**Kick-off: two-person glove box with transfer chambers**

Research and quality laboratories ask us for a benchtop glove box in which two people can handle air- and moisture-sensitive substances side by side under nitrogen or argon. Small items must go in and out at either person's side without spoiling the main atmosphere. We plan 100 a year, at a works cost below €2,500.

**Size and mass**
- Closed, without hoses: at most 2600 long, 700 deep and 800 mm high.
- Workspace: at least 1500 x 500 x 600 mm at its largest extents.
- One opening for large equipment, at least 1500 x 380 mm clear.
- Two people carry it: aim for 40 kg.

**Use**
- The floor carries 70 kg of equipment.
- Each chamber passes items of 200 x 160 mm, 200 mm high, up to 2.5 kg, and brings them at least 100 mm nearer the gloved hand.
- The large opening needs at most 60 N by hand, and its cover stays wherever it is left. Chamber doors need at most 30 N.
- Each person's arms enter 350 to 430 mm apart.

**Gas and environment**
- Steady overpressure up to 1 mbar; no vacuum.
- The laboratory supplies 20 L/min. From air, the workspace must reach about 1% oxygen within 2 hours, a chamber within 5 minutes.
- -20 to +70 °C, including transport. No built-in electrical equipment.

**It must fit**
- Laboratory gloves with 190 mm beaded cuffs, 750 mm long.
- Filling hose of 9 mm bore and corrugated outlet hose of 42 mm bore, for each compartment.
- Three cable entries that pass a 40 mm plug.

**Who makes it**
We have sheet-metal, welding, turning, milling, routing, laser, printing and paint shops. Regular suppliers cover castings, forgings, extrusions, plastic and rubber mouldings, thermoforming, die cutting, plating, anodising and catalogue hardware.

## Design

### Gas time limits the volume

With ideal mixing, three volume changes leave 21% × e⁻³ = 1% oxygen. At 20 L/min, two hours allow 800 L for the box and five minutes allow 33 L for a chamber. I choose a box 1745 x 590 x 690 mm with its front cut back at 50°. That is 0.348 m² × 1.745 m = 607 L. A chamber of 290 x 260 x 320 mm holds 24 L.

Pressure loads are small but act on large areas: 1 mbar lifts the lid with 100 Pa × 0.77 m² = 77 N. Stiffness and sealing therefore decide more than strength. I design the floor for 80 kg and the trays for 3 kg.

### Where the openings go

| Choice | Taken | Alternative | Why it loses |
|---|---|---|---|
| Large opening | lid on the slope | lid in a flat roof | equipment is lifted over a 690 mm front edge instead of 315 mm |
| Chambers | one at each end | behind the box | 590 + 260 = 850 mm deep; 700 allowed |
| Walls | thin panes in light bars | frameless 10 mm acrylic | 4.8 m² × 11.9 kg/m² = 57 kg, without chambers |
| Lid closure | magnets | toggle catches | several to work one by one along 1.7 m |
| Moving the item | tray linked to the inner door | loose tray | needs a second grip and has no end stop |

### Five bar sections for everything

The cost aim favours few dies and plain sawn lengths. The frame bar is a 20 mm aluminium tube with 1.5 mm walls and 12 mm lips that form a 7 mm groove for each pane. Ridge and knee need their own angles, and the base bar has deeper lips for the floor. A flat 20 x 12 mm section makes the lid, all doors and the inner door frames. These five sections give 67 bars.

Glass-filled nylon corners enter the bars with 22 mm legs, bonded to seal the joints. The two lid corners at the hinges are solid aluminium with 45 mm legs in the side bars, because they pass the hinge torque from the top bar into the sides.

### Panes that bow and grow

A 5 mm back pane spans 626 mm between lips. At 1 mbar it bows 0.127 × 100 Pa × 0.626⁴ / (3.2 GPa × 0.005³) = 4.9 mm. At 3 mm thick the same formula gives over 20 mm. The lid spans only 413 mm, so 3 mm acrylic bows about 5 mm there. Front and end panes are 5 mm because they carry glove ports and chambers.

From 20 to 70 °C half the length of a long acrylic pane grows 848 × 50 × 7×10⁻⁵ = 3 mm. The grooves leave 4 mm.

The floor is 6 mm polyethylene, which grows about 7.5 mm at each end. It lies 12 mm deep in 21 mm lips, and keys hold its middle. Sixteen rubber pads take its load straight to the bench: 785 / 16 = 49 N each.

### A lid that seals and stays up

The lid weighs about 4.7 kg, so it needs 4.7 × 9.81 × 0.24 = 11 N m when level. The lid can fold right back onto the roof, where its weight pulls the other way. Three torque hinges therefore give 15 N m both ways; 12 N m would leave only 1 N m spare. All three handles sit on the lower bar, as lifting the lid back off the roof by a side bar would take 67 N.

Ten magnets of about 12 N hold the lower edge: 120 × 0.474 = 57 N m, against 77 × 0.242 = 19 N m from 1 mbar and up to 15 N m from the hinges. They sit closer together near the corners, which the wound-up hinges spring open. Steel strikers 3 mm thick set the gap, so the lip seal bends from 4.4 to 3 mm, or 32%.

### The inner door pulls the tray

A gloved hand swings the inner door through 90°. A link from a lug on the door draws the tray 138 mm along two 7 mm rods. Forked carriers hold the rods from above and below, so the tray cannot tip. With 30 N at the tray's leading edge, the front carrier bears 30 × 228 / 74 = 92 N. At mid-span each rod then sees 46 × 250 / 4 / 33.7 = 85 MPa, which stainless steel carries.

The lug is cemented on, so the door pane has no hole. The outer door has two magnets and a sprung acetal latch.

Eight M4 screws clamp each chamber and its inner door frame through the end pane. Spacers fix the squeeze of the two sponge gaskets.

### Gloves, gas and cables

Collars with a 218 mm spigot stretch the 190 mm cuff by 15%. The bead lies in one groove and an O-ring presses the cuff into another. Ports sit 390 mm apart in each pair.

Gas enters each compartment low and leaves high: at opposite ends of the box, and at opposite corners of a chamber's back pane. A silicone disc on each vent shuts against air. I estimate 0.35 mbar at 20 L/min.

### Materials and processes at 100 a year

| Pieces | Material | Process | What it asks |
|---|---|---|---|
| Bars | 6063-T6 | extrude, saw, mill, drill, anodise | even walls, shallow grooves |
| Square and door corners, over 2,000 of each a year | PA6-GF30 | injection mould | draft, cored legs |
| Ridge and knee corners, 200 of each a year | PA6-GF30 | nylon powder print | open hollows, to empty the powder |
| Hinge-side lid corners | 6061-T6 | mill, anodise | solid legs |
| Panes | acrylic | laser | stock thickness |
| Floor; tray | HDPE; acrylic | router | round inside corners |
| Collars, ring nuts, gas fittings, lead-ins, caps | PP | turn | thread reliefs |
| Fitting nuts, 900 a year | PP | injection mould | draft, cored rim |
| Gaskets | foam | die cut | webs over 3 mm |
| Handles | S235 | bend, tap, paint | generous bends |
| Links, strikers | stainless steel | laser, tumble | flat shapes |
| Carriers, latches | acetal | laser, drill | one profile |
| Guide rods | stainless steel | saw, tumble | plain ends |
| Door lugs | acrylic | saw, mill | open slot |
| Valve discs; lead-in inserts | silicone; foam | laser | flat shapes |

Collars and gas fittings are turned because 300 or 400 of each a year do not justify large threaded moulds under this cost aim.

Bought: gloves, hoses, hinges, magnets, glazing channel, lip seal, O-rings, feet, carrying straps, pins, rivets, rivet nuts, spacers and screws.

### Order of assembly

1. Build each end frame round its pane.
2. In a jig, push the front pane, floor, back and roof together with their rails; bond on the end frames.
3. Glue on the feet with neutral silicone and rivet on the carrying straps; fit pads, gas fittings, lead-ins and collars.
4. Build the chambers with their trays. Hang each inner door on its frame at the bench, then screw frame and chamber together through the end pane.
5. Drop in the link pins; hang the outer doors and lid.
6. Fit gloves, valve discs and hoses, then test for leaks.

### Check against the brief

| Target | Verdict |
|---|---|
| Envelope 2600 x 700 x 800 mm | met: 2340 over door hinges, 670 over the carrying straps, 707 mm high |
| Workspace 1500 x 500 x 600 mm | met: 1730 x 575 x 676 mm between panes |
| Large opening 1500 x 380 mm | met: 1681 x 425 mm |
| 40 kg | missed: about 47 kg estimated; the stiff back pane alone is 6.5 kg. Both chambers must come off for carrying, with the inner door frames that the same screws hold: at over 5 kg an end they leave less than 37 kg, to be weighed, but each move then costs a leak test |
| Floor 70 kg | met for spread loads; point loads to be tested |
| Chamber items 200 x 160 mm, 200 mm high | met: tray well 234 x 176 mm, outer doorway 226 mm wide and 236 mm high above the tray rim |
| 2.5 kg, 100 mm | met: 3 kg, 138 mm |
| Lid 60 N, stays put | to be tested: lifting the lid back off the roof takes (11 + 15) N m, or 26 / 0.47 = 55 N at any handle. Peeling it off its magnets (36 to 48 N estimated, and up to 3 / 0.47 = 6 N more for hinges that are as stiff upward as downward) and holding, with 15 − 11 = 4 N m spare, are to be tested. Both pulls are to be measured with the stiffest hinges of a batch |
| Doors 30 N | to be tested: magnets need 24 N; tray friction adds to the inner door. If friction and interlock take more than the 6 N left, the doors need weaker magnets |
| Arm spacing 350 to 430 mm | met: 390 mm |
| 1 mbar | to be tested: the lid's moments balance with margin; leakage is unproven |
| Oxygen | to be tested: 91 and 3.6 minutes with ideal mixing |
| -20 to +70 °C | shown only in part: panes grow 3 of 4 mm and the floor 7.5 of 8 mm in their grooves, and the feet are set in neutral silicone, which stands over 100 °C; self-adhesive feet are rated to 60 °C. The lip seals' adhesive and the creep of loaded panes at 70 °C, and the toughness of the PP fittings at -20 °C, have still to be checked against the grades bought, then tested |
| Gloves, hoses, plug | met by size: 218 mm spigots stretch the 190 mm cuffs, barbs of 10.5 and 44 mm hold the 9 and 42 mm hoses, and the lead-in bore is 42 mm for a 40 mm plug |
| No electrical equipment | met: none is fitted |
| €2,500 | not shown: parts and assembly must be costed at 100 a year; shared sections and turned fittings serve it |

The doors have no interlock, and with both open, air reaches substances that may catch fire: here the need to keep the main atmosphere unspoilt is missed. Each chamber needs one that lets only one door open at a time; its drag counts towards the 30 N. How each door can block the other through the chamber wall without a new leak has still to be worked out.

Some limits on use stay open, as the laboratories have yet to say whether they can work with them. Two people entering together may raise the pressure to about 1.5 mbar, over the 1 mbar allowed, so one enters at a time. Arms are withdrawn slowly with gas running, as the valves admit no air. If the laboratories refuse these two, the box needs a relief valve and a gas reserve. The lid's lower corners are pressed home by both outer handles. Bonded frames mean that users cannot change panes. The box is lifted by its base, never by the chambers. As the feet leave only 5 mm for fingers, four webbing straps sit on the bottom rails, near the ends. The floor's keys open into these rails, so closed-end rivets set in neutral silicone hold the straps. Each rivet carries 47 × 9.81 / 8 = 58 N; the straps are to be load-tested.

The model that follows doesn't have the interlocks yet. Release waits for them, for the load test of the straps, for the measured pulls of lid and doors, for the laboratories' answer on the limits of use, for the costing, checks and other tests in the table and for a trial of taking the chambers off.

design.py (build123d, millimetres) builds the pieces and their assembly, and ends with product, the parts list, where each made piece names the folder of its shop programs. Its other words: bodies: what moves as one, the first standing still; joins: how the copies of a body hold; joints: a tree, each at 0 in the pose drawn; stops: copies that meet at the end of a range; loops: pins that close a linkage; order: each copy with the way it comes from, and how far; show: about six seconds of the product at work; bends: pressed aside as the other moves; limbs: a latch, tab or flap that bends as part of its piece; carries: the load of its use; yearly: how many are made in a year; spec: the ratings, loads, sizes and flows of such a product; harnesses: wires and cables with their ends, holds and runs, cut to length. Part 1 of 2:

FILE: design.py
"""Two-person glove box with a transfer chamber at each end."""
from collections import defaultdict, namedtuple
from math import atan2, cos, degrees, hypot, radians, sin, tan

from build123d import *


# Main box
WIDTH, DEPTH, HEIGHT = 1745, 590, 690
SLOPE, SLOPE_L = 50, 490
SLOPE_COS, SLOPE_SIN = cos(radians(SLOPE)), sin(radians(SLOPE))
RIDGE_Y, KNEE_Z = SLOPE_L * SLOPE_COS, HEIGHT - SLOPE_L * SLOPE_SIN
BOX_OUTLINE = [(0, 0), (DEPTH, 0), (DEPTH, HEIGHT), (RIDGE_Y, HEIGHT), (0, KNEE_Z)]
FOOT_D, FOOT_H, FOOT_PITCH, FOOT_COUNT = 20, 5, 205, 9
PAD_H, PAD_PITCH, PAD_COUNT, PAD_ROWS, PAD_UNDERCUT = 10, 190, 8, (-90, 90), 8
STRAP_X, STRAP_PITCH, STRAP_W, STRAP_T, STRAP_RISE, STRAP_TOP = 760, 120, 20, 2.5, 40, 64  # between the glove ports and the corner legs; the doubled ends suit the latches' closed-end rivets

# Profile system: a tube with two lips for each pane
CORE, LIP, DOOR_T, EDGE_R = 20, 12, 12, 1.5
WALL, GROOVE = 1.5, 7
FACE, PANE_MID = CORE + LIP, WALL + GROOVE / 2
SQUARE, RIDGE, KNEE = (90, CORE), (180 - SLOPE, CORE), (90 + SLOPE, 33)  # angle between the outer faces, and their width
LEG, LID_LEG, BOND_LINE, LEG_WALL, DRAFT = 22, 45, 0.15, 2.5, 0.6  # corner legs are set in epoxy, and the butts of the lips in neutral silicone
FRONT_H, ROOF_D = KNEE_Z - KNEE[1] - CORE, DEPTH - RIDGE_Y - 2 * CORE
RAIL_L = WIDTH - 2 * CORE

# Panes
THIN, THICK, FLOOR_T, TONGUE = 3, 5, 6, 4
PANE_PLAY = 4  # room in the grooves to grow up to 70 C
FLOOR_LIP, FLOOR_PLAY, CHANNEL_BASE = 21, 9, 1  # each end of the floor shrinks 6 at -20 C and grows 7.5 at 70 C
KEY_W, KEY_DEEP, KEY_R, KEY_SLOT = 20, 8, 3.5, (23, 5)  # keys hold the middle of the floor in the bottom rails
CHANNEL_SQUEEZE = 0.2  # share of the free thickness

# Glove ports
PORT_D, PORT_PITCH, STATION_X = 190, 390, 420
PORTS_X = [side * STATION_X + hand * PORT_PITCH / 2 for side in (-1, 1) for hand in (-1, 1)]
COLLAR_D, COLLAR_FLANGE, SPIGOT_D, SPIGOT_L, NOSE_R = 228, 5, 218, 30, 4
BEAD_D, BEAD_GROOVE_R, GROOVE_EDGE = 3.6, 2, 0.8
CUFF_Z, CUFF_GROOVE_D, CUFF_GROOVE_R = 14, 213, 3.5  # leaves half the cord proud
CUFF_RING_D, CUFF_CORD = 214.2, 4.8  # a 195 x 5 O-ring, stretched by a tenth
BEAD_Z = COLLAR_FLANGE + BEAD_GROOVE_R
PORT_THREAD, PORT_NECK, RING_NUT_H, PIN_HOLE = 200, 18, 10, 5  # M200 x 2
PITCH, RELIEF_W, RELIEF_DEEP, HOLE_PLAY = 2, 4, 1.5, 1  # all plastic threads
THREAD_PLAY = 0.15  # turned threads are cut so much deeper than the basic form, inside and outside
SPONGE_T, SPONGE_SET = 3, 2  # gaskets of closed-cell EPDM sponge, 50 kPa as squeezed
GLOVE_T = 0.8
TUCK_L, TUCK_D, TUCK_STEP = 105, 152, 1.8  # the empty 750 glove is tucked into itself; an arm draws it out to a reach of 680
SLEEVE = [(-170, -22, 62, 56), (-280, -52, 42, 27), (-335, -55, 48, 17), (-385, -55, 52, 15)]  # along, sag, half width, half height
FINGERS = [(22, -310, 36, 90, 11.5), (30, -360, 10, 100, 9.5), (10, -360, 2, 110, 9.5), (-10, -360, -7, 102, 9.5), (-30, -360, -18, 82, 9)]  # root, spread, length, radius

# Gas fittings and lead-ins
FITTING_D, FITTING_FLANGE, FITTING_BORE, FITTING_NECK = 90, 6, 36, 26
FITTING_THREAD = 64  # M64 x 2
NUT_RIM, NUT_H, HUB_D = 9, 16, 72
VENT_TAIL, INLET_TAIL = (43, 44, 30, 36), (9.3, 10.5, 22, 6)  # for hoses of 42 and 9 bore: stem, barb, length, passage
INLET_POCKET = 16  # slows the jet
SEAT_D, SEAT_T, SEAT_HOLE, SEAT_CIRCLE, SEAT_HOLES = 31, 3, 8, 21, 6  # the tip of each vent is the seat of its check valve
VALVE_D, VALVE_T, VALVE_SET, VALVE_OPEN = 34, 0.5, 0.4, 30  # so dished, the disc lifts at 0.1 mbar and passes 20 l/min at 0.35
STUD_D, STUD_HEAD, STUD_BARB = 4, (8, 1.5), 4.8
SEAT_Z = FITTING_NECK + VENT_TAIL[2] - VALVE_SET
HOSE_D, HOSE_BORE, HOSE_RIB, HOSE_FOLD = 50, 42, 8, 0.8
BOX_HOSE = [(0, -5, 150), (0, -18, 290), (0, -36, 430)]  # sideways, up and along from the vent; the first stretch of 5 m
LEFT_HOSE = [(45, 0, 240), (190, 0, 365), (345, -5, 385), (660, -40, 405)]
RIGHT_HOSE = [(-20, 0, 140), (-115, 0, 230), (-310, -5, 240)]
LEAD_IN_NECK, CAP_H, CAP_TOP, MEMBRANE_D = 34, 15, 3.3, 60
LEAD_IN_BORE = 42  # passes a plug of 40, such as a straight CEE 7/7
LEAD_INS_X = (-780, 0, 780)
FITTING_INSET, FITTING_DROP = 80, 90

# Chambers, measured outward from the end pane, back from the front and up from the bottom
CH_L, CH_D, CH_H, CH_Y, CH_Z = 290, 260, 320, 168, 45
CHAMBER_OUTLINE = [(0, 0), (CH_D, 0), (CH_D, CH_H), (0, CH_H)]
CH_VENT, CH_INLET = (FITTING_INSET, CH_H - FITTING_INSET), (CH_L - FITTING_INSET, FITTING_INSET)
JAMB_FACE = -(2 * SPONGE_SET + THICK + DOOR_T)
MOUNTS_UP, MOUNTS_ACROSS, MOUNT_LINE, MOUNT_HOLE, DOORWAY_R = (-70, 70), (-45, 45), 8.5, 5, 12
NUT_HOLE, NUT_HEAD, NUT_HEAD_T, NUT_BODY_L, NUT_THREAD_L = 6, 9, 1, 10, 4.5  # M4 rivet nuts
SPACER_L = THICK + 2 * SPONGE_SET - NUT_HEAD_T

# Lid and doors
GAP, SEAL_H, SEAL_W, SEAL_FOOT, SEAL_LIP, SEAL_LEAN = 3, 3.3, 7, 0.8, 1.6, 5  # the lip, 4.4 high when free, is drawn bent over; it presses with about 5 N a metre
FIX_LINE, HANDLE_LINE = 6, 10  # magnets and handles, from the edge
LID_SET = 13  # down the slope from the ridge
LID_L = SLOPE_L - LID_SET
HANDLE_PITCH, HANDLE_D, HANDLE_H, HANDLE_R, HANDLE_TAP = 96, 8, 28, 12, 8
LID_HANDLE, INNER_HANDLE = 700, 65  # from the middle of the bar, clear of the corner legs
MAGNET_D, MAGNET_H, STRIKER = 8, 10, (10, 24, GAP)  # N42; each bottoms in its bar, 0.5 short of the striker, and pulls about 12 N
LID_MAGNETS = sorted(side * x for side in (-1, 1) for x in (150, 450, 700, 790, 820))  # closer at the corners, which the torque hinges spring up
DOOR_MAGNETS = (-92, 92)
LATCH_W, LATCH_T, LATCH_ROOT, LATCH_TAPER, LATCH_RIVET, LATCH_RIVETS = 12, 5, 140, 15, 4, (-60, 60)
LATCH_HOOK, LATCH_RAMP, LATCH_TAB, LATCH_CLEAR, LATCH_PLAY, LATCH_OPEN = 3.5, 30, 15, 1, 0.5, 3.5
Hinge = namedtuple("Hinge", "name places length pitch knuckle pin eye leaf rivet")
LID_HINGE = Hinge("Lid hinge", (-816, 0, 816), 40, 20, 12, 8, 7.97, 3, 4)  # its sprung eye grips the pin
DOOR_HINGE = Hinge("Door hinge", (-102, 102), 50, 26, 8, 4, 4.06, 2.5, 3)
LID_OPEN = 232
LID_PIN_OUT = GAP + DOOR_T + LID_HINGE.knuckle / 2
LID_PIN_DOWN = (LID_PIN_OUT * SLOPE_COS - LID_HINGE.knuckle / 2) / SLOPE_SIN
LID_PIN_AHEAD = LID_PIN_DOWN * SLOPE_COS + LID_PIN_OUT * SLOPE_SIN
ROOF_LEAF, LID_LEAF = LID_PIN_AHEAD + CORE / 2, LID_SET - LID_PIN_DOWN + CORE / 2  # from the pin to the rivets
DOOR_LEAF = (GAP + DOOR_T) / 2
CLEAR_M4, HEAD_M4, RIVET_PLAY = 4.5, 8.5, 0.1
CORE_M4, TAP_RUNOUT = 3.3, 3

# Tray drive
ROD_D, ROD_L, ROD_PLAY, ROD_Z, RODS = 7, CH_L - 2 * WALL - 1, 0.3, 14.5, (-60, 60)
CARRIER_W, CARRIER_T, CARRIER_Z, NOTCH_W, CARRIER_TAP = 134, 12, 7.5, 28, 11
FORK_RELIEF = 0.25  # each fork is so much deeper, for the acetal to grow between the rods up to 70 C
TRAY_L, TRAY_W, TRAY_T, TRAY_X, TRAY_Z, TRAY_RIM, TRAY_WELL, TRAY_SINK, TRAY_R = 244, 186, 8, 144, 44, 5, 2.5, 2.5, 15
CRANK_OUT, LINK_OFF, LINK_W, LINK_T, LINK_SLOT, LINK_FLOOR = 8, 30, 12, 2, 2.5, 39.5
PIN_D, PIN_L, PIN_HEAD, PIN_SEAT, PIN_DEEP = 5, 16, (8, 1.6), 5.1, 14.7
OVERRUN = 2  # free behind the tray, so that the door always reaches its strikers
LUG_L, LUG_W, LUG_H, LUG_CHEEK = 25, 40, 15, 4.5
HINGE_X, HINGE_Y = JAMB_FACE - GAP / 2, CH_D + DOOR_HINGE.knuckle / 2
LINK_Y, LINK_Z = CH_D / 2 + LINK_OFF, LINK_FLOOR + LINK_SLOT / 2
CRANK_X, LUG_Z = HINGE_X + CRANK_OUT, LINK_FLOOR - LUG_CHEEK
LUG_REACH = CRANK_OUT + GAP / 2 + DOOR_T - PANE_MID - THICK / 2
PIN_OUT = FACE + CARRIER_T / 2  # the front carrier stops on the sill when the door stands square
LINK_OPEN = (PIN_OUT - HINGE_X + HINGE_Y - LINK_Y, HINGE_Y - CRANK_OUT - LINK_Y)
LINK_L = hypot(*LINK_OPEN)
CARRIERS_X = (CRANK_X + LINK_L, CH_L - PIN_OUT - OVERRUN)
TRAVEL = CARRIERS_X[0] - PIN_OUT

X, Y, Z = Vector(1, 0, 0), Vector(0, 1, 0), Vector(0, 0, 1)
DOWN, OUT = Vector(0, -SLOPE_COS, -SLOPE_SIN), Vector(0, -SLOPE_SIN, SLOPE_COS)
LOW = (Align.CENTER, Align.CENTER, Align.MIN)


# ---- Bars. A hole is (mouth, direction, diameter, depth).

def row(x, y, way, places, d, depth=2 * WALL):
    return [(Vector(x, y, z), way, d, depth) for z in places]


def pairs(centres, pitch):
    return [c + side * pitch / 2 for c in centres for side in (-1, 1)]


def handle_holes(*centres):
    """The screw heads pass through the back wall and bear on the front one."""
    ends = pairs(centres, HANDLE_PITCH)
    return row(HANDLE_LINE, DOOR_T, -Y, ends, HEAD_M4) + row(HANDLE_LINE, 0, Y, ends, CLEAR_M4)


def magnet_holes(places):
    return row(FIX_LINE, DOOR_T, -Y, places, MAGNET_D + 0.1)


def jamb_holes(places):
    """The screw heads pass through the front wall and bear on the back one."""
    return row(MOUNT_LINE, 0, Y, places, HEAD_M4) + row(MOUNT_LINE, DOOR_T, -Y, places, MOUNT_HOLE)


LID_HINGE_HOLES = row(CORE / 2, 0, Y, pairs(LID_HINGE.places, LID_HINGE.pitch), LID_HINGE.rivet + RIVET_PLAY)
DOOR_HINGE_HOLES = row(0, DOOR_T / 2, X, pairs(DOOR_HINGE.places, DOOR_HINGE.pitch), DOOR_HINGE.rivet + RIVET_PLAY)
POST_MOUNT_HOLES = row(0, MOUNT_LINE, X, MOUNTS_UP, NUT_HOLE)
BAR_MOUNT_HOLES = row(0, MOUNT_LINE, X, MOUNTS_ACROSS, NUT_HOLE)
ROD_HOLES = row(CORE, ROD_Z, -X, RODS, ROD_D + 0.1)
LATCH_HOLES = row(CORE / 2, 0, Y, LATCH_RIVETS, LATCH_RIVET + RIVET_PLAY)
STRAP_HOLES = row(0, CORE / 2, X, pairs((-STRAP_X, STRAP_X), STRAP_PITCH), LATCH_RIVET + RIVET_PLAY)
MOUNTS = ([(side * (CH_D / 2 - MOUNT_LINE), z) for side in (-1, 1) for z in MOUNTS_UP]
          + [(y, side * (CH_H / 2 - MOUNT_LINE)) for side in (-1, 1) for y in MOUNTS_ACROSS])

# Lips are cut back where they would cross those of the next bar, and right off in the inner doorway: (way the lips point, end or 0 for all)
BAR_NOTCHES = [(X, -1), (X, 1)]
POST_NOTCHES = BAR_NOTCHES + [(Y, -1), (Y, 1)]
LEFT_NOTCHES, RIGHT_NOTCHES = BAR_NOTCHES + [(Y, -1)], BAR_NOTCHES + [(Y, 1)]
DOORWAY_NOTCHES, JAMB_NOTCHES = BAR_NOTCHES + [(Y, 0)], [(X, 0)]


def bisector(angle):
    return Plane((0, 0, 0), z_dir=(sin(radians(angle / 2)), -cos(radians(angle / 2)), 0))


def kite(angle, arm, inset=0):
    """The tube of a frame bar, or what lies inset within it."""
    with BuildSketch() as sketch:
        with Locations((0, inset)):
            Rectangle(arm - inset, CORE - 2 * inset, align=Align.MIN)
        split(bisect_by=bisector(angle))
        mirror(about=bisector(angle))
        if not inset:
            fillet(vertices().sort_by_distance((0, 0, 0))[0], EDGE_R)
    return sketch.sketch


def lips(arm, depth=LIP):
    with BuildSketch() as sketch:  # the die rounds their tips to R0.4
        with Locations((arm, 0), (arm, WALL + GROOVE)):
            Rectangle(depth, WALL, align=Align.MIN)
    return sketch.sketch


def frame_section(angle, arm, grooves=2):
    with BuildSketch() as sketch:
        add(lips(arm))
        if grooves == 2:
            mirror(about=bisector(angle))
        add(kite(angle, arm))
        add(kite(angle, arm, WALL), mode=Mode.SUBTRACT)
    return sketch.sketch


def door_section():
    with BuildSketch() as sketch:
        with Locations((CORE / 2, DOOR_T / 2)):
            Rectangle(CORE, DOOR_T)
            Rectangle(CORE - 2 * WALL, DOOR_T - 2 * WALL, mode=Mode.SUBTRACT)
        fillet(vertices().group_by(Axis.X)[0], EDGE_R)
        add(lips(CORE))
    return sketch.sketch


def bar(section, length, notches=(), holes=()):
    with BuildPart() as part:
        extrude(section, length / 2, both=True)
        for way, end in notches:
            with Locations(way * CORE + Z * end * length / 2):
                Box(FACE, FACE, 2 * LIP if end else length, align=(Align.MIN, Align.MIN, Align.CENTER), mode=Mode.SUBTRACT)
        for mouth, way, d, depth in holes:
            with Locations(Plane(mouth, z_dir=way)):
                Cylinder(d / 2, depth, align=LOW, mode=Mode.SUBTRACT)
    return part.part


def frame_bar(length, notches=(), holes=()):
    return bar(frame_section(*SQUARE), length, notches, holes)


def door_bar(side, holes=()):
    return bar(door_section(), side - 2 * CORE, holes=holes)


def door_rail(side, holes=()):
    return bar(door_section(), side - 2 * CORE, BAR_NOTCHES, holes)


def jamb_bar(side, holes):
    return bar(door_section(), side - 2 * CORE, JAMB_NOTCHES, holes)


def make_long_rail():
    return frame_bar(RAIL_L)


def make_bottom_rail():
    with BuildPart() as part:
        add(frame_bar(RAIL_L, holes=STRAP_HOLES))
        with BuildSketch(Plane.YZ.offset(CORE)):
            with Locations((PANE_MID, 0)):
                SlotOverall(*KEY_SLOT, rotation=90)
        extrude(amount=-WALL, mode=Mode.SUBTRACT)
    return part.part


def make_ridge_rail():
    return bar(frame_section(*RIDGE), RAIL_L, holes=LID_HINGE_HOLES)


def make_knee_rail():
    return bar(frame_section(*KNEE, grooves=1), RAIL_L)


def make_base_bar():
    return bar(frame_section(*SQUARE) + lips(CORE, FLOOR_LIP), DEPTH - 2 * CORE, BAR_NOTCHES)


def make_rear_post():
    return frame_bar(HEIGHT - 2 * CORE, POST_NOTCHES)


def make_top_bar():
    return frame_bar(ROOF_D, BAR_NOTCHES)


def make_slope_bar():
    return frame_bar(SLOPE_L - RIDGE[1] - KNEE[1], BAR_NOTCHES)


def make_left_front_post():
    return frame_bar(FRONT_H, LEFT_NOTCHES)


def make_right_front_post():
    return frame_bar(FRONT_H, RIGHT_NOTCHES)


def make_chamber_rail():
    return frame_bar(CH_L - 2 * CORE)


def make_inner_sill():
    return frame_bar(CH_D - 2 * CORE, DOORWAY_NOTCHES, ROD_HOLES + BAR_MOUNT_HOLES + LATCH_HOLES)


def make_outer_sill():
    return frame_bar(CH_D - 2 * CORE, BAR_NOTCHES, ROD_HOLES)


def make_inner_lintel():
    return frame_bar(CH_D - 2 * CORE, DOORWAY_NOTCHES, BAR_MOUNT_HOLES)


def make_outer_lintel():
    return frame_bar(CH_D - 2 * CORE, BAR_NOTCHES)


def make_mounting_post():
    return frame_bar(CH_H - 2 * CORE, DOORWAY_NOTCHES, POST_MOUNT_HOLES)


def make_hinge_post():
    return frame_bar(CH_H - 2 * CORE, POST_NOTCHES, DOOR_HINGE_HOLES)


def make_chamber_post():
    return frame_bar(CH_H - 2 * CORE, POST_NOTCHES)


def make_lid_top_bar():
    return door_bar(WIDTH, LID_HINGE_HOLES)


def make_lid_bottom_bar():
    return door_bar(WIDTH, handle_holes(-LID_HANDLE, 0, LID_HANDLE) + magnet_holes(LID_MAGNETS))


def make_lid_side_bar():
    return door_rail(LID_L)


def make_hinge_stile():
    return door_bar(CH_H, DOOR_HINGE_HOLES)


def make_outer_door_stile():
    return door_bar(CH_H, handle_holes(0) + magnet_holes(DOOR_MAGNETS))


def make_left_door_stile():
    return door_bar(CH_H, handle_holes(-INNER_HANDLE) + magnet_holes(DOOR_MAGNETS))


def make_right_door_stile():
    return door_bar(CH_H, handle_holes(INNER_HANDLE) + magnet_holes(DOOR_MAGNETS))


def make_outer_door_rail():
    return door_rail(CH_L)


def make_inner_door_rail():
    return door_rail(CH_D)


def make_hinge_jamb():
    return jamb_bar(CH_H, jamb_holes(MOUNTS_UP) + DOOR_HINGE_HOLES)


def make_strike_jamb():
    return jamb_bar(CH_H, jamb_holes(MOUNTS_UP))


def make_jamb_rail():
    return jamb_bar(CH_D, jamb_holes(MOUNTS_ACROSS))


# ---- Corners: a block cored out through one hollow leg, with the other legs as channels

def channel_leg(root, middle, width, solid=0):
    inset = WALL + BOND_LINE
    with BuildPart() as part:
        with BuildSketch(Plane.XY.offset(inset)):
            with Locations((root + LEG / 2 - 0.5, middle)):
                Rectangle(LEG + 1, width - 2 * inset)
            chamfer(vertices().group_by(Axis.X)[-1], 1)
        extrude(amount=CORE - 2 * inset, taper=DRAFT)
        with BuildSketch(Plane((0, 0, CORE), x_dir=X, z_dir=-Z)):
            with Locations((root + (LEG - LEG_WALL + solid) / 2, -middle)):
                Rectangle(LEG - LEG_WALL - solid, width - 2 * WALL - 2 * LEG_WALL)
        extrude(amount=CORE - WALL - LEG_WALL, taper=DRAFT, mode=Mode.SUBTRACT)
    return part.part


def corner_block(section):
    with BuildPart() as part:
        extrude(section(0), CORE, Z, taper=DRAFT)
        extrude(Pos(Z=CORE) * section(WALL + BOND_LINE), 3, Z)
        extrude(Pos(Z=CORE + 3) * section(WALL + BOND_LINE), LEG - 3, Z, taper=DRAFT)
        loft([Pos(Z=3) * section(WALL + LEG_WALL - 0.2), Pos(Z=CORE + LEG) * section(WALL + LEG_WALL - 0.7)], ruled=True, mode=Mode.SUBTRACT)
    return part.part


def frame_corner(angle, arm):
    with BuildPart() as part:
        add(channel_leg(arm, CORE / 2, CORE))
        if angle > 90:  # a web carries the outer lip round the bend
            with BuildSketch():
                with Locations((0, CORE - 1)):
                    Rectangle(arm, LIP + 1, align=Align.MIN)
                split(bisect_by=bisector(angle))
            extrude(amount=WALL + BOND_LINE)
        mirror(about=bisector(angle))
        add(corner_block(lambda inset: kite(angle, arm, inset)))
    return part.part


def make_square_corner():
    return frame_corner(*SQUARE)


def make_ridge_corner():
    return frame_corner(*RIDGE)


def make_knee_corner():
    return frame_corner(*KNEE)


def door_tube(inset):
    with BuildSketch() as sketch:
        with Locations((CORE / 2, 0)):
            Rectangle(CORE - 2 * inset, DOOR_T - 2 * inset)
        if not inset:
            fillet(vertices().group_by(Axis.X)[0], EDGE_R)
    return sketch.sketch


def make_door_corner():
    with BuildPart() as part:
        add(corner_block(door_tube))
        add(channel_leg(CORE, 0, DOOR_T, LEG_WALL))
    return part.part


def make_lid_corner():
    """Solid, as it carries the torque of the hinges from the top bar into a side bar."""
    with BuildPart() as part:
        Box(CORE, DOOR_T, CORE, align=(Align.MIN, Align.CENTER, Align.MIN))
        for way, across, length in ((Z, X, LID_LEG), (X, Z, LEG)):
            with BuildSketch(Plane(way * CORE, x_dir=across, z_dir=way)):
                add(door_tube(WALL + BOND_LINE))
            extrude(amount=length)
    return part.part


# ---- Panes. A bay is the outline of the groove bottoms round a pane.

def bay(width, height):
    return [(-width / 2, -height / 2), (width / 2, -height / 2), (width / 2, height / 2), (-width / 2, height / 2)]


KNEE_IN, RIDGE_IN = (CORE / tan(radians(angle / 2)) for angle, _ in (KNEE, RIDGE))
END_BAY = [(CORE, CORE), (DEPTH - CORE, CORE), (DEPTH - CORE, HEIGHT - CORE), (RIDGE_Y + RIDGE_IN, HEIGHT - CORE), (CORE, KNEE_Z - KNEE_IN)]
FLOOR_BAY, BACK_BAY = bay(RAIL_L, DEPTH - 2 * CORE), bay(RAIL_L, HEIGHT - 2 * CORE)
ROOF_BAY, FRONT_BAY, LID_BAY = bay(RAIL_L, ROOF_D), bay(RAIL_L, FRONT_H), bay(LID_L - 2 * CORE, RAIL_L)
DECK_BAY, SIDE_BAY = bay(CH_L - 2 * CORE, CH_D - 2 * CORE), bay(CH_L - 2 * CORE, CH_H - 2 * CORE)
HATCH_BAY = bay(CH_D - 2 * CORE, CH_H - 2 * CORE)
PADS = [((k - (PAD_COUNT - 1) / 2) * PAD_PITCH, y) for y in PAD_ROWS for k in range(PAD_COUNT)]
PAD_SEAT, PAD_SEAT_D = PAD_H - FOOT_H - PANE_MID, FOOT_D - 1
FLOOR_L, FLOOR_W = RAIL_L - 2 * FLOOR_PLAY, DEPTH - 2 * CORE - 2 * PANE_PLAY
FLOOR_FIELD = bay(FLOOR_L - 2 * FLOOR_LIP, FLOOR_W - 2 * LIP)


def within(outline, inset):
    with BuildSketch() as sketch:
        Polygon(*outline, align=None)
        if inset:
            offset(amount=-inset, kind=Kind.INTERSECTION)
    return sketch.sketch


def pane(outline, thickness, holes=(), d=FITTING_THREAD + HOLE_PLAY):
    with BuildPart() as part:
        extrude(within(outline, PANE_PLAY), thickness / 2, both=True)
        if holes:
            with Locations(*holes):
                Hole(d / 2)
    return part.part


def end_pane(fitting_z):
    with BuildPart() as part:
        add(pane(END_BAY, THICK, [(DEPTH - FITTING_INSET, fitting_z)]))
        with BuildSketch():
            with Locations((CH_Y + CH_D / 2, CH_Z + CH_H / 2)):
                RectangleRounded(CH_D - 2 * CORE, CH_H - 2 * CORE, DOORWAY_R)
                with Locations(*MOUNTS):
                    Circle(NUT_HEAD / 2)
        extrude(amount=THICK, both=True, mode=Mode.SUBTRACT)
    return part.part


def make_left_end_pane():
    return end_pane(FITTING_DROP)


def make_right_end_pane():
    return end_pane(HEIGHT - FITTING_DROP)


def make_back_pane():
    return pane(BACK_BAY, THICK, [(x, HEIGHT / 2 - FITTING_DROP) for x in LEAD_INS_X])


def make_roof_pane():
    return pane(ROOF_BAY, THIN)


def make_front_pane():
    return pane(FRONT_BAY, THICK, [(x, 0) for x in PORTS_X], PORT_THREAD + HOLE_PLAY)


def make_lid_pane():
    return pane(LID_BAY, THIN)


def make_deck_pane():
    return pane(DECK_BAY, THIN)


def make_chamber_back_pane():
    return pane(SIDE_BAY, THIN, [(x - CH_L / 2, z - CH_H / 2) for x, z in (CH_VENT, CH_INLET)])


def make_outer_door_pane():
    return pane(SIDE_BAY, THIN)


def make_chamber_end_pane():
    return pane(HATCH_BAY, THIN)


def make_inner_door_pane():
    return pane(HATCH_BAY, THICK)


def floor_outline(length):
    with BuildSketch() as sketch:
        Rectangle(length, FLOOR_W)
        Rectangle(KEY_W, FLOOR_W + 2 * (PANE_PLAY + KEY_DEEP))
        fillet(vertices().sort_by_distance((0, 0, 0))[:8], KEY_R)
    return sketch.sketch


def make_floor():
    with BuildPart() as part:
        extrude(floor_outline(FLOOR_L), TONGUE / 2, both=True)
        extrude(within(FLOOR_FIELD, 0), FLOOR_T - TONGUE / 2, -Z)
        with BuildSketch(Plane.XY.offset(PAD_SEAT)):  # dovetailed seats for the pads that bear on the bench
            with Locations(*PADS):
                Circle(PAD_SEAT_D / 2)
        extrude(amount=-FLOOR_T, taper=PAD_UNDERCUT, mode=Mode.SUBTRACT)
    return part.part


def channel(outline, sight, room, thickness):
    """Rubber U channel round the edge of a pane, its mitres and butt closed with silicone."""
    with BuildPart() as part:
        extrude(within(outline, 0) - sight, (thickness + (GROOVE - thickness) / (1 - CHANNEL_SQUEEZE)) / 2, both=True)
        extrude(room, thickness / 2, both=True, mode=Mode.SUBTRACT)  # its fins and hollow base are drawn solid
    return part.part


def make_glazing(outline, thickness):
    return channel(outline, within(outline, LIP), within(outline, PANE_PLAY), thickness)


def make_floor_glazing():
    """Deep at the ends, where the floor slides in it; its base is slit for the keys."""
    return channel(FLOOR_BAY, within(bay(RAIL_L - 2 * FLOOR_LIP, DEPTH - 2 * FACE), 0), floor_outline(RAIL_L - 2 * CHANNEL_BASE), TONGUE)


# ---- Seals

def make_seal(outline):
    """Lip seal from the roll, mitred and bonded. The lip leans outward, so that air from the room presses it shut."""
    with BuildPart() as part:
        for out, mode in ((SEAL_LIP, Mode.ADD), (0, Mode.SUBTRACT)):
            loft([Pos(Z=SEAL_FOOT) * within(outline, -out), Pos(Z=SEAL_H) * within(outline, -out - SEAL_LEAN)], ruled=True, mode=mode)
        extrude(within(outline, -SEAL_W) - within(outline, 0), SEAL_FOOT, Z)
    return part.part


def make_chamber_gasket():
    with BuildPart() as part:
        with BuildSketch():
            RectangleRounded(CH_D, CH_H, EDGE_R)
            add(within(HATCH_BAY, 0), mode=Mode.SUBTRACT)
            with Locations(*MOUNTS):
                Circle(NUT_HEAD / 2, mode=Mode.SUBTRACT)
        extrude(amount=SPONGE_T / 2, both=True)
    return part.part


def ring(outside, bore, height):
    with BuildPart() as part:
        Cylinder(outside / 2, height, align=LOW)
        if bore:
            Hole(bore / 2)
    return part.part


def make_port_gasket():
    return ring(COLLAR_D - 2, PORT_THREAD + HOLE_PLAY, SPONGE_T)


def make_fitting_gasket():
    return ring(FITTING_D - 2, FITTING_THREAD + HOLE_PLAY, SPONGE_T)


def make_membrane():
    return ring(MEMBRANE_D, 0, SPONGE_T)  # blind; for a cable it is punched and slit, and laid round it behind the plug


# ---- Glove ports

def collar_nose():
    with BuildSketch() as sketch:
        with Locations((PORT_D / 2, 0)):
            Rectangle((SPIGOT_D - PORT_D) / 2, SPIGOT_L, align=Align.MIN)
        fillet(vertices().group_by(Axis.Y)[-1], NOSE_R)
        with Locations((SPIGOT_D / 2, BEAD_Z)):
            Circle(BEAD_GROOVE_R, mode=Mode.SUBTRACT)
        with Locations((CUFF_GROOVE_D / 2 + CUFF_GROOVE_R, CUFF_Z)):
            Circle(CUFF_GROOVE_R, mode=Mode.SUBTRACT)
        fillet(vertices().filter_by_position(Axis.Y, BEAD_Z, CUFF_Z + CUFF_GROOVE_R), GROOVE_EDGE)
    return sketch.sketch


def threaded_neck(thread, length):
    with BuildPart() as part:
        Cylinder(thread / 2, length, align=LOW)
        chamfer(edges().sort_by(Axis.Z)[-1], RELIEF_DEEP)
        add(ring(thread, thread - 2 * RELIEF_DEEP, RELIEF_W), mode=Mode.SUBTRACT)
    return part.part


def make_glove_collar():
    with BuildPart() as part:
        revolve(Plane.XZ * collar_nose())
        Cylinder(COLLAR_D / 2, COLLAR_FLANGE, align=LOW)
        add(threaded_neck(PORT_THREAD, PORT_NECK), rotation=(180, 0, 0))
        Hole(PORT_D / 2)
    return part.part


def make_ring_nut():
    with BuildPart() as part:
        Cylinder(COLLAR_D / 2, RING_NUT_H, align=LOW)
        chamfer(edges().sort_by(Axis.Z)[-1], RELIEF_DEEP)
        Hole(PORT_THREAD / 2)
        with Locations((0, 0, RING_NUT_H / 2)), PolarLocations((COLLAR_D + PORT_THREAD) / 4, 2):  # for a pin spanner
            Hole(PIN_HOLE / 2)
    return part.part


def arm(inset, thumb):
    """Sleeve and hand, or the room inside them."""
    with BuildPart() as part:
        mouth = TUCK_D / 2 - 2 * TUCK_STEP
        for z, sag, a, b in [(-TUCK_L, 0, mouth, mouth), *SLEEVE]:
            with BuildSketch(Plane.XY.offset(z + inset * (z < -TUCK_L))):
                with Locations((0, sag)):
                    Ellipse(a - inset, b - inset)
        loft()
        for x, z, spread, length, r in FINGERS:
            with BuildSketch(Pos(thumb * x, SLEEVE[-1][1], z) * Rot(0, 180 - thumb * spread, 0) * Rot(90, 0, 0)) as finger:
                Rectangle(r - inset, length - inset, align=Align.MIN)
                fillet(vertices().group_by(Axis.Y)[-1].sort_by(Axis.X)[-1], r - inset - 1)
            revolve(axis=Axis(finger.workplanes[0].origin, finger.workplanes[0].y_dir))
    return part.part


def tuck():
    """Half section of the sleeve where it runs in, back and in again."""
    turn, taper = TUCK_L - GLOVE_T, (PORT_D - TUCK_D) / 2 / TUCK_L
    outside = [(0, 0), (0, TUCK_L), (TUCK_STEP + GLOVE_T, TUCK_L), (TUCK_STEP + GLOVE_T, GLOVE_T), (2 * TUCK_STEP, GLOVE_T), (2 * TUCK_STEP, TUCK_L)]
    inside = [(2 * TUCK_STEP + GLOVE_T, TUCK_L), (2 * TUCK_STEP + GLOVE_T, 0), (TUCK_STEP, 0), (TUCK_STEP, turn), (GLOVE_T, turn), (GLOVE_T, 0)]
    return [(PORT_D / 2 - inset - taper * deep, -deep) for inset, deep in reversed(outside + inside)]


def make_glove(thumb):
    with BuildPart() as part:
        with BuildSketch(Plane.XZ):  # the 190 cuff, turned back over the collar, is drawn as stretched
            add(collar_nose())
            offset(amount=GLOVE_T, kind=Kind.INTERSECTION)
            add(collar_nose(), mode=Mode.SUBTRACT)
            Rectangle(COLLAR_D, 2 * SPIGOT_L, align=Align.MIN, mode=Mode.INTERSECT)
            with Locations((PORT_THREAD / 2, 0)):
                Rectangle(CORE, BEAD_Z, align=Align.MIN, mode=Mode.SUBTRACT)
            with Locations((SPIGOT_D / 2, BEAD_Z)):
                Circle(BEAD_D / 2)
            Polygon(*tuck(), align=None)
        revolve()
        add(arm(0, thumb) - arm(GLOVE_T, thumb))
    return part.part


# ---- Gas fittings and lead-ins

def bulkhead(neck):
    with BuildPart() as part:
        with Locations((0, 0, -FITTING_FLANGE)):
            Cylinder(FITTING_D / 2, FITTING_FLANGE, align=LOW)
        chamfer(edges().sort_by(Axis.Z)[0], RELIEF_DEEP)
        add(threaded_neck(FITTING_THREAD, neck))
    return part.part


def barb(tail):
    """Half section of a hose tail from its tip: (radius, height)."""
    stem, crest, length, _ = tail
    tip = FITTING_NECK + length
    return [(stem / 2, tip), (crest / 2, tip - 5), (crest / 2, tip - 6), (stem / 2, tip - 6), (stem / 2, FITTING_NECK)]


def hose_connector(tail):
    with BuildPart() as part:
        add(bulkhead(FITTING_NECK))
        with BuildSketch(Plane.XZ):
            Polygon((0, FITTING_NECK + tail[2]), *barb(tail), (0, FITTING_NECK), align=None)
        revolve()
        Hole(tail[3] / 2)
        Hole(FITTING_BORE / 2, INLET_POCKET)
    return part.part


def make_vent():
    with BuildPart() as part:
        add(hose_connector(VENT_TAIL))
        with BuildSketch(Plane.XY.offset(SEAT_Z)):
            Circle(FITTING_BORE / 2)
            Circle(STUD_D / 2, mode=Mode.SUBTRACT)
            with PolarLocations(SEAT_CIRCLE / 2, SEAT_HOLES):
                Circle(SEAT_HOLE / 2, mode=Mode.SUBTRACT)
        extrude(amount=-SEAT_T)
        with Locations((0, 0, SEAT_Z)):
            add(ring(FITTING_BORE, SEAT_D, VALVE_SET))
    return part.part


def make_valve_disc():
    return ring(VALVE_D, STUD_D, VALVE_T)  # drawn flat: its stud draws the middle down, so that the rim presses on the seat


def make_inlet():
    return hose_connector(INLET_TAIL)


def make_lead_in():
    with BuildPart() as part:
        add(bulkhead(LEAD_IN_NECK))
        Hole(LEAD_IN_BORE / 2)
    return part.part


def make_lead_in_cap():
    with BuildPart() as part:
        Cylinder(HUB_D / 2, CAP_H, align=LOW)
        chamfer(edges().sort_by(Axis.Z)[0], RELIEF_DEEP)
        Hole(LEAD_IN_BORE / 2)
        with Locations((0, 0, CAP_TOP)):
            Cylinder(FITTING_THREAD / 2, CAP_H, align=LOW, mode=Mode.SUBTRACT)
            Cylinder((FITTING_THREAD + HOLE_PLAY) / 2, RELIEF_W, align=LOW, mode=Mode.SUBTRACT)
    return part.part


def make_fitting_nut():
    with BuildPart() as part:
        Cone(FITTING_D / 2, FITTING_D / 2 - 0.3, NUT_RIM, align=LOW)
        Cone(HUB_D / 2, HUB_D / 2 - 0.5, NUT_H, align=LOW)
        with PolarLocations(FITTING_D / 2 + 3.5, 10, 18):  # finger flutes
            Cone(5, 5.3, NUT_RIM, align=LOW, mode=Mode.SUBTRACT)
        with BuildSketch(Plane.XZ):  # cored from below
            with Locations((HUB_D / 2 + 2.5, 0)):
                Trapezoid(6, NUT_RIM - 2.5, 88, align=(Align.CENTER, Align.MIN))
        revolve(mode=Mode.SUBTRACT)
        Hole(FITTING_THREAD / 2)
    return part.part


# ---- Handles, catches and the tray drive

def drilled(d, depth):
    with BuildPart() as part:
        with BuildSketch(Plane.XZ):
            Polygon((0, 0), (0, -depth), (d / 2, 0.3 * d - depth), (d / 2, 0), align=None)
        revolve()
    return part.part


def make_handle():
    ends = pairs([0], HANDLE_PITCH)
    with BuildPart() as part:
        with BuildLine(Plane.XZ):
            FilletPolyline((ends[0], 0), (ends[0], HANDLE_H), (ends[1], HANDLE_H), (ends[1], 0), radius=HANDLE_R)
        with BuildSketch():
            with Locations((ends[0], 0)):
                Circle(HANDLE_D / 2)
        sweep()
        with Locations(*[Plane((x, 0, 0), z_dir=-Z) for x in ends]):
            Hole(2, HANDLE_TAP)  # M4
            add(drilled(CORE_M4, HANDLE_TAP + TAP_RUNOUT), mode=Mode.SUBTRACT)
    return part.part


def make_striker():
    with BuildPart() as part:
        Box(*STRIKER)
        fillet(edges().filter_by(Axis.Z), 2)
    return part.part


def make_latch():
    """A sprung hook under the sill. The outer door snaps over it, and a finger on its tab lets the door go."""
    hook = CH_D / 2 + GAP + DOOR_T + LATCH_PLAY
    crest, root, tip = hook + 1, LATCH_ROOT / 2, hook + LATCH_TAB
    toe = crest + (LATCH_HOOK + LATCH_CLEAR) / tan(radians(LATCH_RAMP))
    with BuildPart() as part:
        with BuildSketch():
            Polygon((-root, -LATCH_T), (tip, -LATCH_T), (tip, -LATCH_CLEAR), (toe, -LATCH_CLEAR), (crest, LATCH_HOOK), (hook, LATCH_HOOK),
                    (hook, -LATCH_CLEAR), (root + LATCH_TAPER, -LATCH_CLEAR), (root, 0), (-root, 0), align=None)
            fillet(vertices().group_by(Axis.X)[-1], 2)
        extrude(amount=LATCH_W / 2, both=True)
        with Locations(*[Plane((x, 0, 0), z_dir=Y) for x in LATCH_RIVETS]):
            Hole(LATCH_RIVET / 2 + RIVET_PLAY)
    return part.part


TRAY_SCREWS = [(x - TRAY_X, y) for x in CARRIERS_X for y in RODS]


def make_tray():
    with BuildPart() as part:
        with BuildSketch():
            RectangleRounded(TRAY_L, TRAY_W, TRAY_R)
        extrude(amount=TRAY_T)
        with BuildSketch(Plane.XY.offset(TRAY_T)):
            RectangleRounded(TRAY_L - 2 * TRAY_RIM, TRAY_W - 2 * TRAY_RIM, TRAY_R - TRAY_RIM)
        extrude(amount=-TRAY_WELL, mode=Mode.SUBTRACT)
        with Locations(*[(x, y, TRAY_T - TRAY_WELL) for x, y in TRAY_SCREWS]):
            CounterBoreHole(CLEAR_M4 / 2, HEAD_M4 / 2, TRAY_SINK)  # ISO 7380 M4
    return part.part


def make_carrier():
    with BuildPart() as part:
        with BuildSketch():
            with Locations((0, (CARRIER_Z + TRAY_Z) / 2)):
                RectangleRounded(CARRIER_W, TRAY_Z - CARRIER_Z, 2)
            with Locations((LINK_OFF, TRAY_Z)):
                Rectangle(NOTCH_W, 2 * (TRAY_Z - LINK_FLOOR), mode=Mode.SUBTRACT)
            with Locations(*[(y, ROD_Z) for y in pairs([0], CARRIER_W)]):  # forks: without the tray it twists off the rods
                SlotCenterToCenter(CARRIER_W - 2 * (RODS[1] - FORK_RELIEF), ROD_D + ROD_PLAY, mode=Mode.SUBTRACT)
        extrude(amount=CARRIER_T / 2, both=True)
        with Locations(*[Plane((y, TRAY_Z, 0), z_dir=Y) for y in RODS]):
            Hole(2, CARRIER_TAP)  # M4
            add(drilled(CORE_M4, CARRIER_TAP + TAP_RUNOUT), mode=Mode.SUBTRACT)
        with Locations(Plane((LINK_OFF, LINK_FLOOR, 0), z_dir=Y)):
            add(drilled(PIN_SEAT, PIN_DEEP), mode=Mode.SUBTRACT)
    return part.part


def make_guide_rod():
    with BuildPart() as part:
        Cylinder(ROD_D / 2, ROD_L)
    return part.part


def make_link():
    with BuildPart() as part:
        with BuildSketch():
            SlotCenterToCenter(LINK_L, LINK_W)
            with GridLocations(LINK_L, 0, 2, 1):
                Circle(PIN_D / 2 + 0.1, mode=Mode.SUBTRACT)
        extrude(amount=LINK_T / 2, both=True)
    return part.part


def make_door_lug():
    """Cemented to the pane of the inner door, which so has no hole."""
    with BuildPart() as part:
        Box(LUG_L, LUG_W, LUG_H, align=(Align.MIN, Align.CENTER, Align.MIN))
        with Locations((LUG_REACH - CRANK_OUT, 0, LUG_CHEEK)):
            Box(LUG_L, LUG_W, LINK_SLOT, align=(Align.MIN, Align.CENTER, Align.MIN), mode=Mode.SUBTRACT)
        with Locations((LUG_REACH, 0)):
            Hole(PIN_SEAT / 2)
    return part.part


# ---- Bought parts

def hinge_leaf(hinge, rivets, beyond, fixed):
    """The pin lies along y; the fixed leaf has the pin and the outer knuckles."""
    length, r = hinge.length, hinge.knuckle / 2
    knuckles = [(side * length * 3 / 8, length / 4) for side in (-1, 1)] if fixed else [(0, length / 2 - 0.2)]
    with BuildPart() as part:
        with Locations((r + 0.2, 0, -r)):
            Box(rivets + beyond - r - 0.2, length, hinge.leaf, align=(Align.MIN, Align.CENTER, Align.MIN))
        fillet(edges().filter_by(Axis.Z).group_by(Axis.X)[-1], 3)
        for y, wide in knuckles:
            with Locations((0, y, 0)):
                Cylinder(r, wide, rotation=(90, 0, 0))
            with Locations((0, y, -r)):
                Box(r + 0.2, wide, hinge.leaf, align=(Align.MIN, Align.CENTER, Align.MIN))
        Cylinder((hinge.pin if fixed else hinge.eye) / 2, length, rotation=(90, 0, 0), mode=Mode.ADD if fixed else Mode.SUBTRACT)
        with Locations(*[(rivets, y) for y in pairs([0], hinge.pitch)]):
            Hole(hinge.rivet / 2 + RIVET_PLAY)
    return part.part


def make_door_hinge(fixed):
    return hinge_leaf(DOOR_HINGE, DOOR_LEAF, DOOR_HINGE.length / 4 - DOOR_LEAF, fixed)


def make_lid_hinge_fixed_leaf():
    return hinge_leaf(LID_HINGE, ROOF_LEAF, 11, True)


def make_lid_hinge_moving_leaf():
    return hinge_leaf(LID_HINGE, LID_LEAF, 11, False)


def make_rivet(d, leaf):
    """A blind rivet, as set through a leaf and a wall."""
    grip = leaf + WALL
    with BuildPart() as part:
        Cylinder(1.05 * d, 0.42 * d, align=LOW)
        fillet(edges().sort_by(Axis.Z)[-1], 0.35 * d)
        with Locations((0, 0, -grip - d)):
            Cylinder(d / 2, grip + d, align=LOW)
            Cone(0.54 * d, 0.72 * d, d, align=LOW)
        Cylinder(0.3 * d, d, align=LOW, mode=Mode.SUBTRACT)
    return part.part


def make_rivet_nut():
    with BuildPart() as part:  # drawn before its knurled neck folds behind the wall
        Cylinder(NUT_HEAD / 2, NUT_HEAD_T, align=LOW)
        with Locations((0, 0, -NUT_BODY_L)):
            Cylinder((NUT_HOLE - RIVET_PLAY) / 2, NUT_BODY_L, align=LOW)
        Hole(2)  # M4
        with Locations((0, 0, NUT_THREAD_L - NUT_BODY_L)):
            Cylinder(2.35, NUT_BODY_L, align=LOW, mode=Mode.SUBTRACT)
    return part.part


def make_link_pin():
    with BuildPart() as part:
        Cylinder(PIN_HEAD[0] / 2, PIN_HEAD[1], align=LOW)
        with Locations((0, 0, -PIN_L)):
            Cylinder(PIN_D / 2, PIN_L, align=LOW)
        chamfer(edges().sort_by(Axis.Z)[0], 0.5)
    return part.part


def make_valve_stud():
    grip = VALVE_T + SEAT_T
    with BuildPart() as part:
        Cylinder(STUD_HEAD[0] / 2, STUD_HEAD[1], align=LOW)
        with Locations((0, 0, -grip)):
            Cylinder(STUD_D / 2, grip, align=LOW)
        with Locations((0, 0, -grip - STUD_D)):
            Cone(STUD_D / 3, STUD_BARB / 2, STUD_D, align=LOW)
            Box(STUD_D / 3, STUD_BARB, STUD_D + SEAT_T - 1, align=LOW, mode=Mode.SUBTRACT)
    return part.part


def make_vent_hose(points):
    """The first stretch of a 5 m hose, from its plain cuff."""
    cuff = VENT_TAIL[2]
    path = Spline((0, 0, cuff), *points, tangents=(Z, Vector(points[-1]) - points[-2]))
    count = 2 * round(path.length / HOSE_RIB)
    planes = [Plane(path @ (k / count), x_dir=Y.cross(path % (k / count)), z_dir=path % (k / count)) for k in range(count + 1)]
    with BuildPart() as part:
        add(Solid.make_loft([Wire.make_circle(HOSE_D / 2 - k % 2 * HOSE_FOLD, p) for k, p in enumerate(planes)], ruled=True))
        Cylinder(HOSE_D / 2, cuff, align=LOW)
        with BuildSketch():
            Circle(HOSE_BORE / 2)
        sweep(path=Wire([Edge.make_line((0, 0, 0), path @ 0), path.edge(), Edge.make_line(path @ 1, path @ 1 + path % 1)]), mode=Mode.SUBTRACT)
    return part.part


def make_screw(d, length, head_d, head_h):
    with BuildPart() as part:
        Cylinder(head_d / 2, head_h, align=LOW)
        fillet(edges().sort_by(Axis.Z)[-1], 0.7 * head_h)
        with Locations((0, 0, -length)):
            Cylinder(d / 2, length, align=LOW)
        with BuildSketch(Plane.XY.offset(head_h)):
            RegularPolygon(d / 3, 6)
        extrude(amount=-head_h / 2, mode=Mode.SUBTRACT)
    return part.part


def make_foot(height):
    with BuildPart() as part:
        with Locations((0, 0, -height)):
            Cone(FOOT_D / 2 - 1.8, FOOT_D / 2, height, align=LOW)
    return part.part


def make_carrying_strap():
    """Limp webbing with doubled ends, drawn as bowed out from the rail."""
    foot, end, top = (STRAP_PITCH - STRAP_W) / 2, (STRAP_PITCH + STRAP_W) / 2, STRAP_TOP / 2
    under = top - STRAP_T / 2
    with BuildPart() as part:
        with BuildSketch(Plane.XZ):
            Polygon((end, 0), (end, 2 * STRAP_T), (foot, 2 * STRAP_T), (top, STRAP_RISE), (-top, STRAP_RISE), (-foot, 2 * STRAP_T), (-end, 2 * STRAP_T),
                    (-end, 0), (-foot, 0), (-under, STRAP_RISE - STRAP_T), (under, STRAP_RISE - STRAP_T), (foot, 0), align=None)
        extrude(amount=STRAP_W / 2, both=True)
        with Locations(*[(x, 0) for x in pairs([0], STRAP_PITCH)]):
            Hole(LATCH_RIVET / 2 + RIVET_PLAY)
    return part.part


def make_cuff_ring():
    with BuildPart() as part:
        Torus((CUFF_RING_D + CUFF_CORD) / 2, CUFF_CORD / 2)
    return part.part


# ---- Assembly: where each copy goes, what it is joined to, and in which order

places, bodies = defaultdict(list), defaultdict(list, frame=[])
joins, joints, stops, loops, limbs, flows = [], [], [], [], [], []
UNDER_LID = Vector(0, RIDGE_Y, FOOT_H + HEIGHT) + DOWN * SLOPE_L / 2 - OUT * 300


class Group:
    """A sub-assembly with its own axes, which are left-handed on the mirrored side."""

    def __init__(self, name, body, origin, axes):
        self.name, self.body, self.origin, self.axes, self.steps = name, body, origin, axes, []

    def way(self, v):
        return sum((axis * k for axis, k in zip(self.axes, v)), Vector())

    def point(self, p):
        return self.origin + self.way(p)

    def sub(self, name, at=(0, 0, 0), axes=(X, Y, Z), body=None):
        return Group(f"{self.name} {name}".strip(), body or self.body, self.point(at), [self.way(a) for a in axes])

    def copy(self, piece, at, x=None, y=None, z=None, body=None):
        normal = self.way(z) if y is None else self.way(x).cross(self.way(y))
        places[piece].append(Plane(self.point(at), x_dir=None if x is None else self.way(x), z_dir=normal).location)
        name = f"{piece}-{len(places[piece])}"
        bodies[body or self.body].append(name)
        return name

    def put(self, names, way=Z, travel=40, axes=None, inside=None):
        """way is in the axes of this group or another; what sits at a point inside the box comes through the lid opening."""
        way = (axes or self).way(way)
        if inside is None:
            self.steps.append({"put": names, "from": way, "travel": travel})
        else:
            across = UNDER_LID - inside - way * travel
            self.steps.append({"put": names, "path": [way * travel, (across.X / 10, across.Y, across.Z), OUT * HEIGHT]})
        return names

    def fit(self, group, way=Z, travel=40, **how):
        self.steps.append({"group": group.name, "steps": group.steps})
        self.put(["@" + group.name], way, travel, **how)


def join(how, ones, others):
    joins.extend([a, b, how] for a, b in zip(ones, others))


def glaze(group, piece, channel, at, x, y, way, travel):
    unit = group.sub(f"{piece.lower()} {len(places[piece]) + 1}")
    unit.put([unit.copy(piece, at, x, y)])
    unit.steps.append({"put": [unit.copy(channel, at, x, y)], "in_place": "wound"})  # laid round the edge from the roll
    group.fit(unit, way, travel)


def sides(outline, shapes):
    """For each side of an end frame: first corner, way along, way back along the side before, way in, middle of the bar."""
    points = [Vector(0, *p) for p in outline]
    for i, p in enumerate(points):
        k = (i + 1) % len(points)
        along = (points[k] - p).normalized()
        yield p, along, (points[i - 1] - p).normalized(), X.cross(along), (p + points[k] + along * (shapes[i][1] - shapes[k][1])) / 2


def end_frame(end, outline, shapes, bars, glass):
    """An arch of bars takes the pane from below, and the bottom bar closes it."""
    kinds = {SQUARE: "Square corner", RIDGE: "Ridge corner", KNEE: "Knee corner"}
    base, corners, tubes = end.sub("base"), [], []
    right_handed = end.way(X).cross(end.way(Y)).dot(end.way(Z)) > 0
    for i, (p, along, back, inward, middle) in enumerate(sides(outline, shapes)):
        corners.append(end.copy(kinds[shapes[i]], p, x=along if right_handed else back, z=X))
        tubes.append(end.copy(bars[i], middle, X, inward))
        (end if i > 1 else base).put(corners[-1:], -back)
        (end if i else base).put(tubes[-1:], along)
    if glass:
        glaze(end, *glass, Y, Z, -Z, HEIGHT)
    end.fit(base, -Z)
    join("glue", corners * 2, tubes + tubes[-1:] + tubes[:-1])
    return corners


def case(group, length, outline, shapes, rails, walls, near, far, inside=None):
    """In a jig, each wall and rail is pushed sideways onto the one before, its channel soaped; the end frames then close the case."""
    first, last = group.sub("first end"), group.sub("last end", X * length, (-X, Y, Z))
    corners = end_frame(first, outline, shapes, *near) + end_frame(last, outline, shapes, *far)
    runs = list(sides(outline, shapes))
    tubes = [group.copy(rail, p + X * length / 2, *((back, back.cross(X)) if i % 2 else (along, X.cross(along))))
             for i, (rail, (p, along, back, _, _)) in enumerate(zip(rails, runs))]
    opening = walls.index(None)
    for i in range(opening + 1 - len(walls), opening + 1):
        _, along, back, inward, middle = runs[i]
        group.put([tubes[i]], -back)
        if walls[i]:
            glaze(group, *walls[i], middle + inward * PANE_MID + X * length / 2, X, along, along, FACE)
    group.fit(first, -X)
    if inside:
        inside(group)
    group.fit(last, X)
    join("glue", corners, tubes * 2)

def sash(group, width, height, bars, glass=None, hinge_corner="Door corner"):
    """A flat frame: x from the hinge edge, y along it, z out of the face. Bars: hinge side, free side, -y, +y."""
    hinged, free = group.sub("hinge side"), group.sub("free side", X * width, (-X, Y, Z))
    stiles, corners = [], []
    for side, piece, corner in zip((hinged, free), bars, (hinge_corner, "Door corner")):
        stiles += side.put([side.copy(piece, (0, 0, 0), X, -Z)])
        corners += [side.put([side.copy(corner, (0, s * height / 2, -DOOR_T / 2), x=Y * -s, z=X)], Y * s)[0] for s in (-1, 1)]
    group.fit(hinged)
    rails = group.put([group.copy(piece, (width / 2, s * height / 2, 0), Y * -s, -Z) for s, piece in zip((-1, 1), bars[2:])], X)
    if glass:
        glaze(group, *glass, (width / 2, 0, -PANE_MID), X, Y, X, width)
    group.fit(free, X)
    join("glue", corners * 2, [stiles[0]] * 2 + [stiles[1]] * 2 + rails * 2)
    return stiles[1]


def door(owner, leaf, width, height, bars, glass, seal, handles, magnets, post, **corners):
    """Builds a door, and sticks its strikers on the post."""
    stile = sash(leaf, width, height, bars, glass, **corners)
    for x, y, along in handles:
        leaf.put([leaf.copy("Handle", (x, y, 0), x=along, z=Z)])
        leaf.put([leaf.copy("Handle screw", Vector(x, y, -WALL) + along * s, z=-Z) for s in pairs([0], HANDLE_PITCH)], -Z)
    stuck = leaf.put([leaf.copy("Magnet", (width - FIX_LINE, y, -WALL), z=-Z) for y in magnets], -Z)
    lip = leaf.put([leaf.copy(seal, (width / 2, 0, -DOOR_T), x=X, z=-Z)], -Z)
    strikers = [leaf.copy("Striker", (width - FIX_LINE, y, -DOOR_T - GAP / 2), X, Y, body="frame") for y in magnets]
    owner.put(strikers, axes=leaf)
    join("glue", stuck + lip + strikers, [stile] * len(stuck + lip) + [post] * len(strikers))
    stops.append({"joint": leaf.body, "at": 0, "between": [stile, strikers[0]]})  # the magnets hold it shut


def hang(owner, leaf, hinge, pin, leaves, bars, opens, **joint):
    """Hangs a door. leaves: for the fixed and the moving one, its way from the pin, its face, and the reach to its rivets."""
    owner.fit(leaf, Z, 60, axes=leaf)
    hinges = [owner.put([leaf.copy(f"{hinge.name} {half} leaf", pin + Y * y, x=way, z=face, body=body)
                         for (way, face, _), half, body in zip(leaves, ("fixed", "moving"), ("frame", leaf.body))], axes=leaf)
              for y in hinge.places]
    for (way, face, reach), body, plates, tube in zip(leaves, ("frame", leaf.body), zip(*hinges), bars):
        seat = pin + way * reach + face * (hinge.leaf - hinge.knuckle / 2)
        rivets = [leaf.copy(f"{hinge.name} rivet", seat + Y * y, z=face, body=body) for y in pairs(hinge.places, hinge.pitch)]
        owner.put(rivets, face, 20, leaf)
        join("stake", rivets[::2] + rivets[1::2] + rivets, [*plates, *plates] + [tube] * len(rivets))
    joints.append({"name": leaf.body, "type": "hinge", "on": "frame", "moves": leaf.body, "at": leaf.point(pin),
                   "axis": leaf.way(X).cross(leaf.way(Z)), "range": [0, opens], **joint})
